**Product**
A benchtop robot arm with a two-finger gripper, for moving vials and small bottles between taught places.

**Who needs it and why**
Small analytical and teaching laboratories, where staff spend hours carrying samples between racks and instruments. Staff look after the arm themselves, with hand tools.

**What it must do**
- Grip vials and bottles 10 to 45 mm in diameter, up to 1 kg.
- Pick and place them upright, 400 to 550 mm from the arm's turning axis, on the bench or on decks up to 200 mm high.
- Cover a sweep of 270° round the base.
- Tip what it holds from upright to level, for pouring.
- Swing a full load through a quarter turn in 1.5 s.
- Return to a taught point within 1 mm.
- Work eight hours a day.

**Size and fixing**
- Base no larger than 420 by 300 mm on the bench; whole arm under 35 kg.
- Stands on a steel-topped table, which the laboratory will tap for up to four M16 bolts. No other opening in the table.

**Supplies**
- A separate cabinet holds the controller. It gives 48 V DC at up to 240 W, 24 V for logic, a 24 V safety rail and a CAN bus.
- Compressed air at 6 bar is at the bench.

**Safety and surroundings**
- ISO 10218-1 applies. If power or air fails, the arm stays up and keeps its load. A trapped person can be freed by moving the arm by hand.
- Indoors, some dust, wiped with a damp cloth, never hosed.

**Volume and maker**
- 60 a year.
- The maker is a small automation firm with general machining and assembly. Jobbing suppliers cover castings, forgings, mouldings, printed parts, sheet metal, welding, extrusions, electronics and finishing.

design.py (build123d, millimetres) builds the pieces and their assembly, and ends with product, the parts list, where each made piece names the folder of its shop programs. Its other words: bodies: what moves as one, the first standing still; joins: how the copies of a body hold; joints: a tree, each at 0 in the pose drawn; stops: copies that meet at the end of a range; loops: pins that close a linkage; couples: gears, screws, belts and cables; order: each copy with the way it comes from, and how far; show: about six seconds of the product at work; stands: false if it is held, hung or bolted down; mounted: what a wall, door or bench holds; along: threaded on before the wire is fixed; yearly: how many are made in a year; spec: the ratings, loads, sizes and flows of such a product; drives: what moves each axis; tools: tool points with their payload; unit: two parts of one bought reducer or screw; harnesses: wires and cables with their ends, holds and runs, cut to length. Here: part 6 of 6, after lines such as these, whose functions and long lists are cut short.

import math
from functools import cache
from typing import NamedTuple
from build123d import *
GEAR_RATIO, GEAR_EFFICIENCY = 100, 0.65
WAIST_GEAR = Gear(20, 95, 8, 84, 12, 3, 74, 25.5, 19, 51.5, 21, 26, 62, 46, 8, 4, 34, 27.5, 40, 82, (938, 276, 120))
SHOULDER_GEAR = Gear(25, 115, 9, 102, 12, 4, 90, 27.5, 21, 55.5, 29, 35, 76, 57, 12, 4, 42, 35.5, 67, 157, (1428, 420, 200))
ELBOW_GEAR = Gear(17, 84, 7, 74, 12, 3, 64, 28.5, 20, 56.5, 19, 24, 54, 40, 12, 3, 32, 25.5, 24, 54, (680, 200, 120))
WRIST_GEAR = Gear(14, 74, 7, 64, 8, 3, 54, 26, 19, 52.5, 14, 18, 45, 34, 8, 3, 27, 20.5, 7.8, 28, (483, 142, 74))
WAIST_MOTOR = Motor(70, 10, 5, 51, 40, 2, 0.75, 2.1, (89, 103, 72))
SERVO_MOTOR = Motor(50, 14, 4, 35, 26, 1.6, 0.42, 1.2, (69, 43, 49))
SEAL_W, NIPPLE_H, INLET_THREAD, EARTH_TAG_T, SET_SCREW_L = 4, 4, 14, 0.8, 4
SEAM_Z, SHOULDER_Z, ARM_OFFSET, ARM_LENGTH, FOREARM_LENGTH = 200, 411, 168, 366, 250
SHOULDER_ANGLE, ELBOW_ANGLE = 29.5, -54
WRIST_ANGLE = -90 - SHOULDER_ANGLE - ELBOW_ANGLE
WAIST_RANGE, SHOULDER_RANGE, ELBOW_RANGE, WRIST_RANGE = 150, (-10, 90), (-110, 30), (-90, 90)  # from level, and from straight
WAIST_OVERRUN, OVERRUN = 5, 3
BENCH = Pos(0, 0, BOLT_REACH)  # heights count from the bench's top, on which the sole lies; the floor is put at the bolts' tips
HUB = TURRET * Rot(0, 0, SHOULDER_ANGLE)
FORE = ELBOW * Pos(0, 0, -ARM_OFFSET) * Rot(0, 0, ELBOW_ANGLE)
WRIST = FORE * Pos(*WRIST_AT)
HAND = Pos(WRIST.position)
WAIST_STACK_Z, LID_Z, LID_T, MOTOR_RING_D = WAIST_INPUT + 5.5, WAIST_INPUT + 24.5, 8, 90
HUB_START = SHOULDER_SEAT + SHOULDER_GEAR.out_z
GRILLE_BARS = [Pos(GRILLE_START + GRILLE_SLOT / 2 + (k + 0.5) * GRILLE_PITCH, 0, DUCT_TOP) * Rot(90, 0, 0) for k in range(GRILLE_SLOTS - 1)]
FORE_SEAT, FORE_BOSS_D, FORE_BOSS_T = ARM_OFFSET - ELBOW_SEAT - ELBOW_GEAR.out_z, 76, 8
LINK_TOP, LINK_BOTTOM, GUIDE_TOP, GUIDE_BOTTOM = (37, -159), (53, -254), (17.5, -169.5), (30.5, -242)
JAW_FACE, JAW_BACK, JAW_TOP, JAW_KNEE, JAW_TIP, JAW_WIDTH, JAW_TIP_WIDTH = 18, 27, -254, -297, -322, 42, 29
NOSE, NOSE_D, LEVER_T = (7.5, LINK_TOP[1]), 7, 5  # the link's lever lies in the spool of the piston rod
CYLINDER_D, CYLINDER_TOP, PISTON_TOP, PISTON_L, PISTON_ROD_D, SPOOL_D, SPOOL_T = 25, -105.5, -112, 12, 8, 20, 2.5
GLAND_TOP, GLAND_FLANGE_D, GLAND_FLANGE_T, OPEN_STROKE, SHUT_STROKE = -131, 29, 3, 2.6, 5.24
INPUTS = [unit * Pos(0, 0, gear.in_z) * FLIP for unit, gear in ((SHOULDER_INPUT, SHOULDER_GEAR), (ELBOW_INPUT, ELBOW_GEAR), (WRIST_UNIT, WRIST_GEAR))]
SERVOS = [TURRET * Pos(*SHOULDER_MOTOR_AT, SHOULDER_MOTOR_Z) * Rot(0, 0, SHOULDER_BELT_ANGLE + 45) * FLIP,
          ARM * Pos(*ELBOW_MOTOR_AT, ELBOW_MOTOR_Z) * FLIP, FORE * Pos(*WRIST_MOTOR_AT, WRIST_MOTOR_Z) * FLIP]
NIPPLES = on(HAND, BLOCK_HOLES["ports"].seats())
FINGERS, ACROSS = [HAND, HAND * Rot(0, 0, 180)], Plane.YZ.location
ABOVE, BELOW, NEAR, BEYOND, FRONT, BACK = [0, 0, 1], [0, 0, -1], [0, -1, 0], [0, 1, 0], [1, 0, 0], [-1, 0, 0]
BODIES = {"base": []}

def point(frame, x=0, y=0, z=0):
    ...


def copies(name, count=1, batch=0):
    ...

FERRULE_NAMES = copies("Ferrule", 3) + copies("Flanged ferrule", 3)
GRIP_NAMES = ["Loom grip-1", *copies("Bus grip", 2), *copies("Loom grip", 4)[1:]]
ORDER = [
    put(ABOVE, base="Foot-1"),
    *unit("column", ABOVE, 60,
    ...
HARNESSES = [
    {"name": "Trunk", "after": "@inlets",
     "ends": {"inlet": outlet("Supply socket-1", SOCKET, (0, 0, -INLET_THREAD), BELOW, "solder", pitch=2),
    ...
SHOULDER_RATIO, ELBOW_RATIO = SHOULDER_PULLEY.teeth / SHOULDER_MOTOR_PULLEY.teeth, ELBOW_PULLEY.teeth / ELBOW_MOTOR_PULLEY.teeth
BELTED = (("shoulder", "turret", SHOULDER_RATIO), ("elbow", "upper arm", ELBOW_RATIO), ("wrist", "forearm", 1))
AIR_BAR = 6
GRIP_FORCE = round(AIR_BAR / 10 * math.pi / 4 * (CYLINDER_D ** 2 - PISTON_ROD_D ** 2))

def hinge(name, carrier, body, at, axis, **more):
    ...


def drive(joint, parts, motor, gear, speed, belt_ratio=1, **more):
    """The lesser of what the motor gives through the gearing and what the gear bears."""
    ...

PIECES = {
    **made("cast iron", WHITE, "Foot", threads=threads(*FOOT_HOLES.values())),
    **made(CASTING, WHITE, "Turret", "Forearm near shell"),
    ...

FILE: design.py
PRESSED = [
    ("Cable tube-1", "Waist cap-1"), ("Hub bearing outer ring-1", "Waist motor lid-1"), ("Wrist bearing inner ring-1", "Wrist axle-1"),
    *[(f"{joint} seal-1", f"{joint} gear housing-1") for joint in ("Waist", "Elbow", "Wrist")], ("Shoulder seal-1", "Turret-1"),
    *[(copy, f"{piece}-1") for name, count, piece in (
        ("Box insert", 4, "Rear box"), ("Tube bush", 2, "Cable tube"), ("Post spacer", 4, "Turret"), ("Tray dowel", 2, "Turret"),
        ("Turret dowel", 2, "Turret plate"), ("Hub dowel", 1, "Shoulder hub"), ("Arm dowel", 2, "Arm inner shell"), ("Forearm dowel", 2, "Forearm near shell"),
        ("Stem dowel", 2, "Stem"), ("Waist stop pin", 1, "Upper column"), ("Shoulder stop pin", 1, "Shoulder hub"), ("Elbow stop pin", 2, "Arm inner shell"))
      for copy in copies(name, count)],
    ("Shoulder sense rod-1", "Shoulder hub-1"), ("Elbow sense rod-1", "Forearm near shell-1"),
    ("Rod bush-1", "Shoulder input shaft-1"), ("Rod bush-2", "Elbow input shaft-1"),
    ("Shoulder cap-1", "Arm outer shell-1"), ("Elbow ring-1", "Arm inner shell-1"),
    *zip(GRIP_NAMES, FERRULE_NAMES), ("Hose grip-1", "Hose gland-1"),
    *zip(copies("Servo lead bush", 3), copies("Servo housing", 3)),
    *[(f"{name}-{k}", f"Servo shaft-{k}") for k in (1, 2, 3) for name in ("Front bearing inner ring", "Rear bearing inner ring", "Magnet holder")],
    *[(bush, f"Finger link-{k + 1}") for k in (0, 1) for bush in copies("Link bush", 4, k)], *zip(copies("Jaw dowel", 2), copies("Jaw", 2)),
]
BONDED = [
    ("Waist stator-1", "Waist motor housing-1"), ("Waist rotor-1", "Waist rotor hub-1"),
    ("Elbow bearing inner ring-1", "Elbow input shaft-1"),  # its outer ring floats, so the carrier lifts off over it
    *[(bar, "Fan duct-1") for bar in copies("Grille bar", len(GRILLE_BARS))],
    *zip(copies("Jaw pad", 2), copies("Jaw", 2)),
    *zip(copies("Servo stator", 3), copies("Servo housing", 3)), *zip(copies("Servo rotor", 3), copies("Servo shaft", 3)),
    *zip(copies("Encoder magnet", 6), copies("Magnet holder", 3) + ["Shoulder sense rod-1", "Elbow sense rod-1", "Wrist axle-1"]),
]
SOLDERED = [(spacer, f"Encoder board-{k + 1}") for k in range(6) for spacer in copies("Encoder spacer", 3, k)]
SIDES = list(zip(("far", "near"), FINGERS))

product = {
    "name": "Laboratory benchtop robot arm",
    "yearly": 60,
    "pieces": PIECES,
    "bodies": BODIES,
    "joins": [[*pair, how] for how, pairs in (("press", PRESSED), ("glue", BONDED), ("solder", SOLDERED)) for pair in pairs],
    "joints": [
        hinge("waist", "base", "turret", point(BENCH, z=SEAM_Z), ABOVE, range=[-WAIST_RANGE, WAIST_RANGE]),
        hinge("shoulder", "turret", "upper arm", point(HUB, z=HUB_START), NEAR, range=[end - SHOULDER_ANGLE for end in SHOULDER_RANGE]),
        hinge("elbow", "upper arm", "forearm", point(FORE, z=FORE_SEAT), NEAR, range=[end - ELBOW_ANGLE for end in ELBOW_RANGE]),
        hinge("wrist", "forearm", "hand", point(WRIST), NEAR, range=[end - WRIST_ANGLE for end in WRIST_RANGE]),
        {"name": "grip", "type": "slide", "on": "hand", "moves": "piston", "at": point(HAND, z=PISTON_TOP), "axis": ABOVE, "range": [-OPEN_STROKE, SHUT_STROKE]},
        hinge("waist rotor", "turret", "waist rotor", point(BENCH, z=WAIST_STACK_Z), ABOVE),
        *[hinge(f"{joint} input", link, f"{joint} input", point(frame), NEAR) for (joint, link, _), frame in zip(BELTED, INPUTS)],
        *[hinge(f"{joint} rotor", link, f"{joint} rotor", point(frame), NEAR) for (joint, link, _), frame in zip(BELTED, SERVOS)],
        *[hinge(f"{side} {part}", carrier, f"{side} {part}", point(frame, 0, *pivot), FRONT) for side, frame in SIDES
          for part, carrier, pivot in (("link", "hand", LINK_TOP), ("guide", "hand", GUIDE_TOP), ("finger", f"{side} link", LINK_BOTTOM))],
    ],
    "loops": [
        *[{"between": [f"{side} finger", f"{side} guide"], "at": point(frame, 0, *GUIDE_BOTTOM), "axis": FRONT} for side, frame in SIDES],
        *[{"between": ["piston", f"{side} link"], "type": "slot", "at": point(frame, 0, *NOSE), "axis": FRONT, "along": BEYOND} for side, frame in SIDES],
    ],
    "stops": [{"joint": "grip", "at": -OPEN_STROKE, "between": ["Piston-1", "Rod gland-1"]}, {"joint": "grip", "at": SHUT_STROKE, "between": copies("Jaw pad", 2)},
              *[{"joint": joint, "at": at, "between": pair} for k, side in enumerate((-1, 1)) for joint, at, pair in (
                  ("waist", side * (WAIST_RANGE + WAIST_OVERRUN), ["Waist stop pin-1", "Waist stop-1"]),
                  ("shoulder", SHOULDER_RANGE[k] + side * OVERRUN - SHOULDER_ANGLE, ["Shoulder stop pin-1", "Turret-1"]),
                  ("elbow", ELBOW_RANGE[k] + side * OVERRUN - ELBOW_ANGLE, ["Forearm near shell-1", f"Elbow buffer-{k + 1}"]))]],
    "couples": [
        {"follows": "waist rotor", "drive": "waist", "ratio": GEAR_RATIO, "between": ["Waist gear input-1", "Waist gear output-1"], "unit": True},
        *[{"follows": f"{joint} input", "drive": joint, "ratio": -GEAR_RATIO, "unit": True,
           "between": [f"{joint.capitalize()} gear input-1", f"{joint.capitalize()} gear output-1"]} for joint, _, _ in BELTED],
        *[{"follows": f"{joint} rotor", "drive": f"{joint} input", "belt": f"{joint.capitalize()} belt-1", "ratio": ratio,
           "between": [f"{joint.capitalize()} motor pulley-1", f"{joint.capitalize()} pulley-1"]} for joint, _, ratio in BELTED],
    ],
    "drives": [
        drive("waist", ["Waist stator-1", "Waist rotor-1"], WAIST_MOTOR, WAIST_GEAR, 90, brake=True),
        drive("shoulder", ["Servo stator-1", "Servo rotor-1"], SERVO_MOTOR, SHOULDER_GEAR, 60, SHOULDER_RATIO, brake=True),
        drive("elbow", ["Servo stator-2", "Servo rotor-2"], SERVO_MOTOR, ELBOW_GEAR, 90, ELBOW_RATIO, brake=True),
        drive("wrist", ["Servo stator-3", "Servo rotor-3"], SERVO_MOTOR, WRIST_GEAR, 120, brake=True),
        {"joint": "grip", "by": ["Gripper block-1", "Piston-1"], "rated": GRIP_FORCE, "peak": GRIP_FORCE, "speed": 26},
    ],
    "tools": [{"on": "Gripper block-1", "at": point(HAND, z=JAW_KNEE), "payload_kg": 1}],
    "harnesses": HARNESSES,
    "order": ORDER,
    "show": [
        {"move": {"waist": -25, "grip": -OPEN_STROKE}, "seconds": 0.7},
        {"move": {"shoulder": -8, "elbow": -22, "wrist": 30}, "seconds": 1},
        {"move": {"grip": 3}, "seconds": 0.3},
        {"move": {"shoulder": 8, "elbow": -14, "wrist": 6}, "seconds": 0.9},
        {"move": {"waist": 25}, "seconds": 1},
        {"move": {"shoulder": -8, "elbow": -22, "wrist": 30}, "seconds": 0.9},
        {"move": {"grip": -OPEN_STROKE}, "seconds": 0.3},
        {"move": {"waist": 0, "shoulder": 0, "elbow": 0, "wrist": 0, "grip": 0}, "seconds": 1.1},
    ],
    "stands": False,
    "mounted": ["Foot-1", *copies("Bench bolt", 4)],
    "spec": {"grams": 25000, "size": [902, None, 843], "volts": 48, "watts": 240,
             "loads": [{"in": "Gripper block-1", "bar": AIR_BAR}],
             "flows": [{"of": "air", "bar": AIR_BAR, "in": point(nipple, z=NIPPLE_H - 1), "out": point(HAND, 0, 10, z), "bore": 1.5}
                       for nipple, z in zip(NIPPLES, (CYLINDER_TOP - 3, GLAND_TOP + 3))]},
}
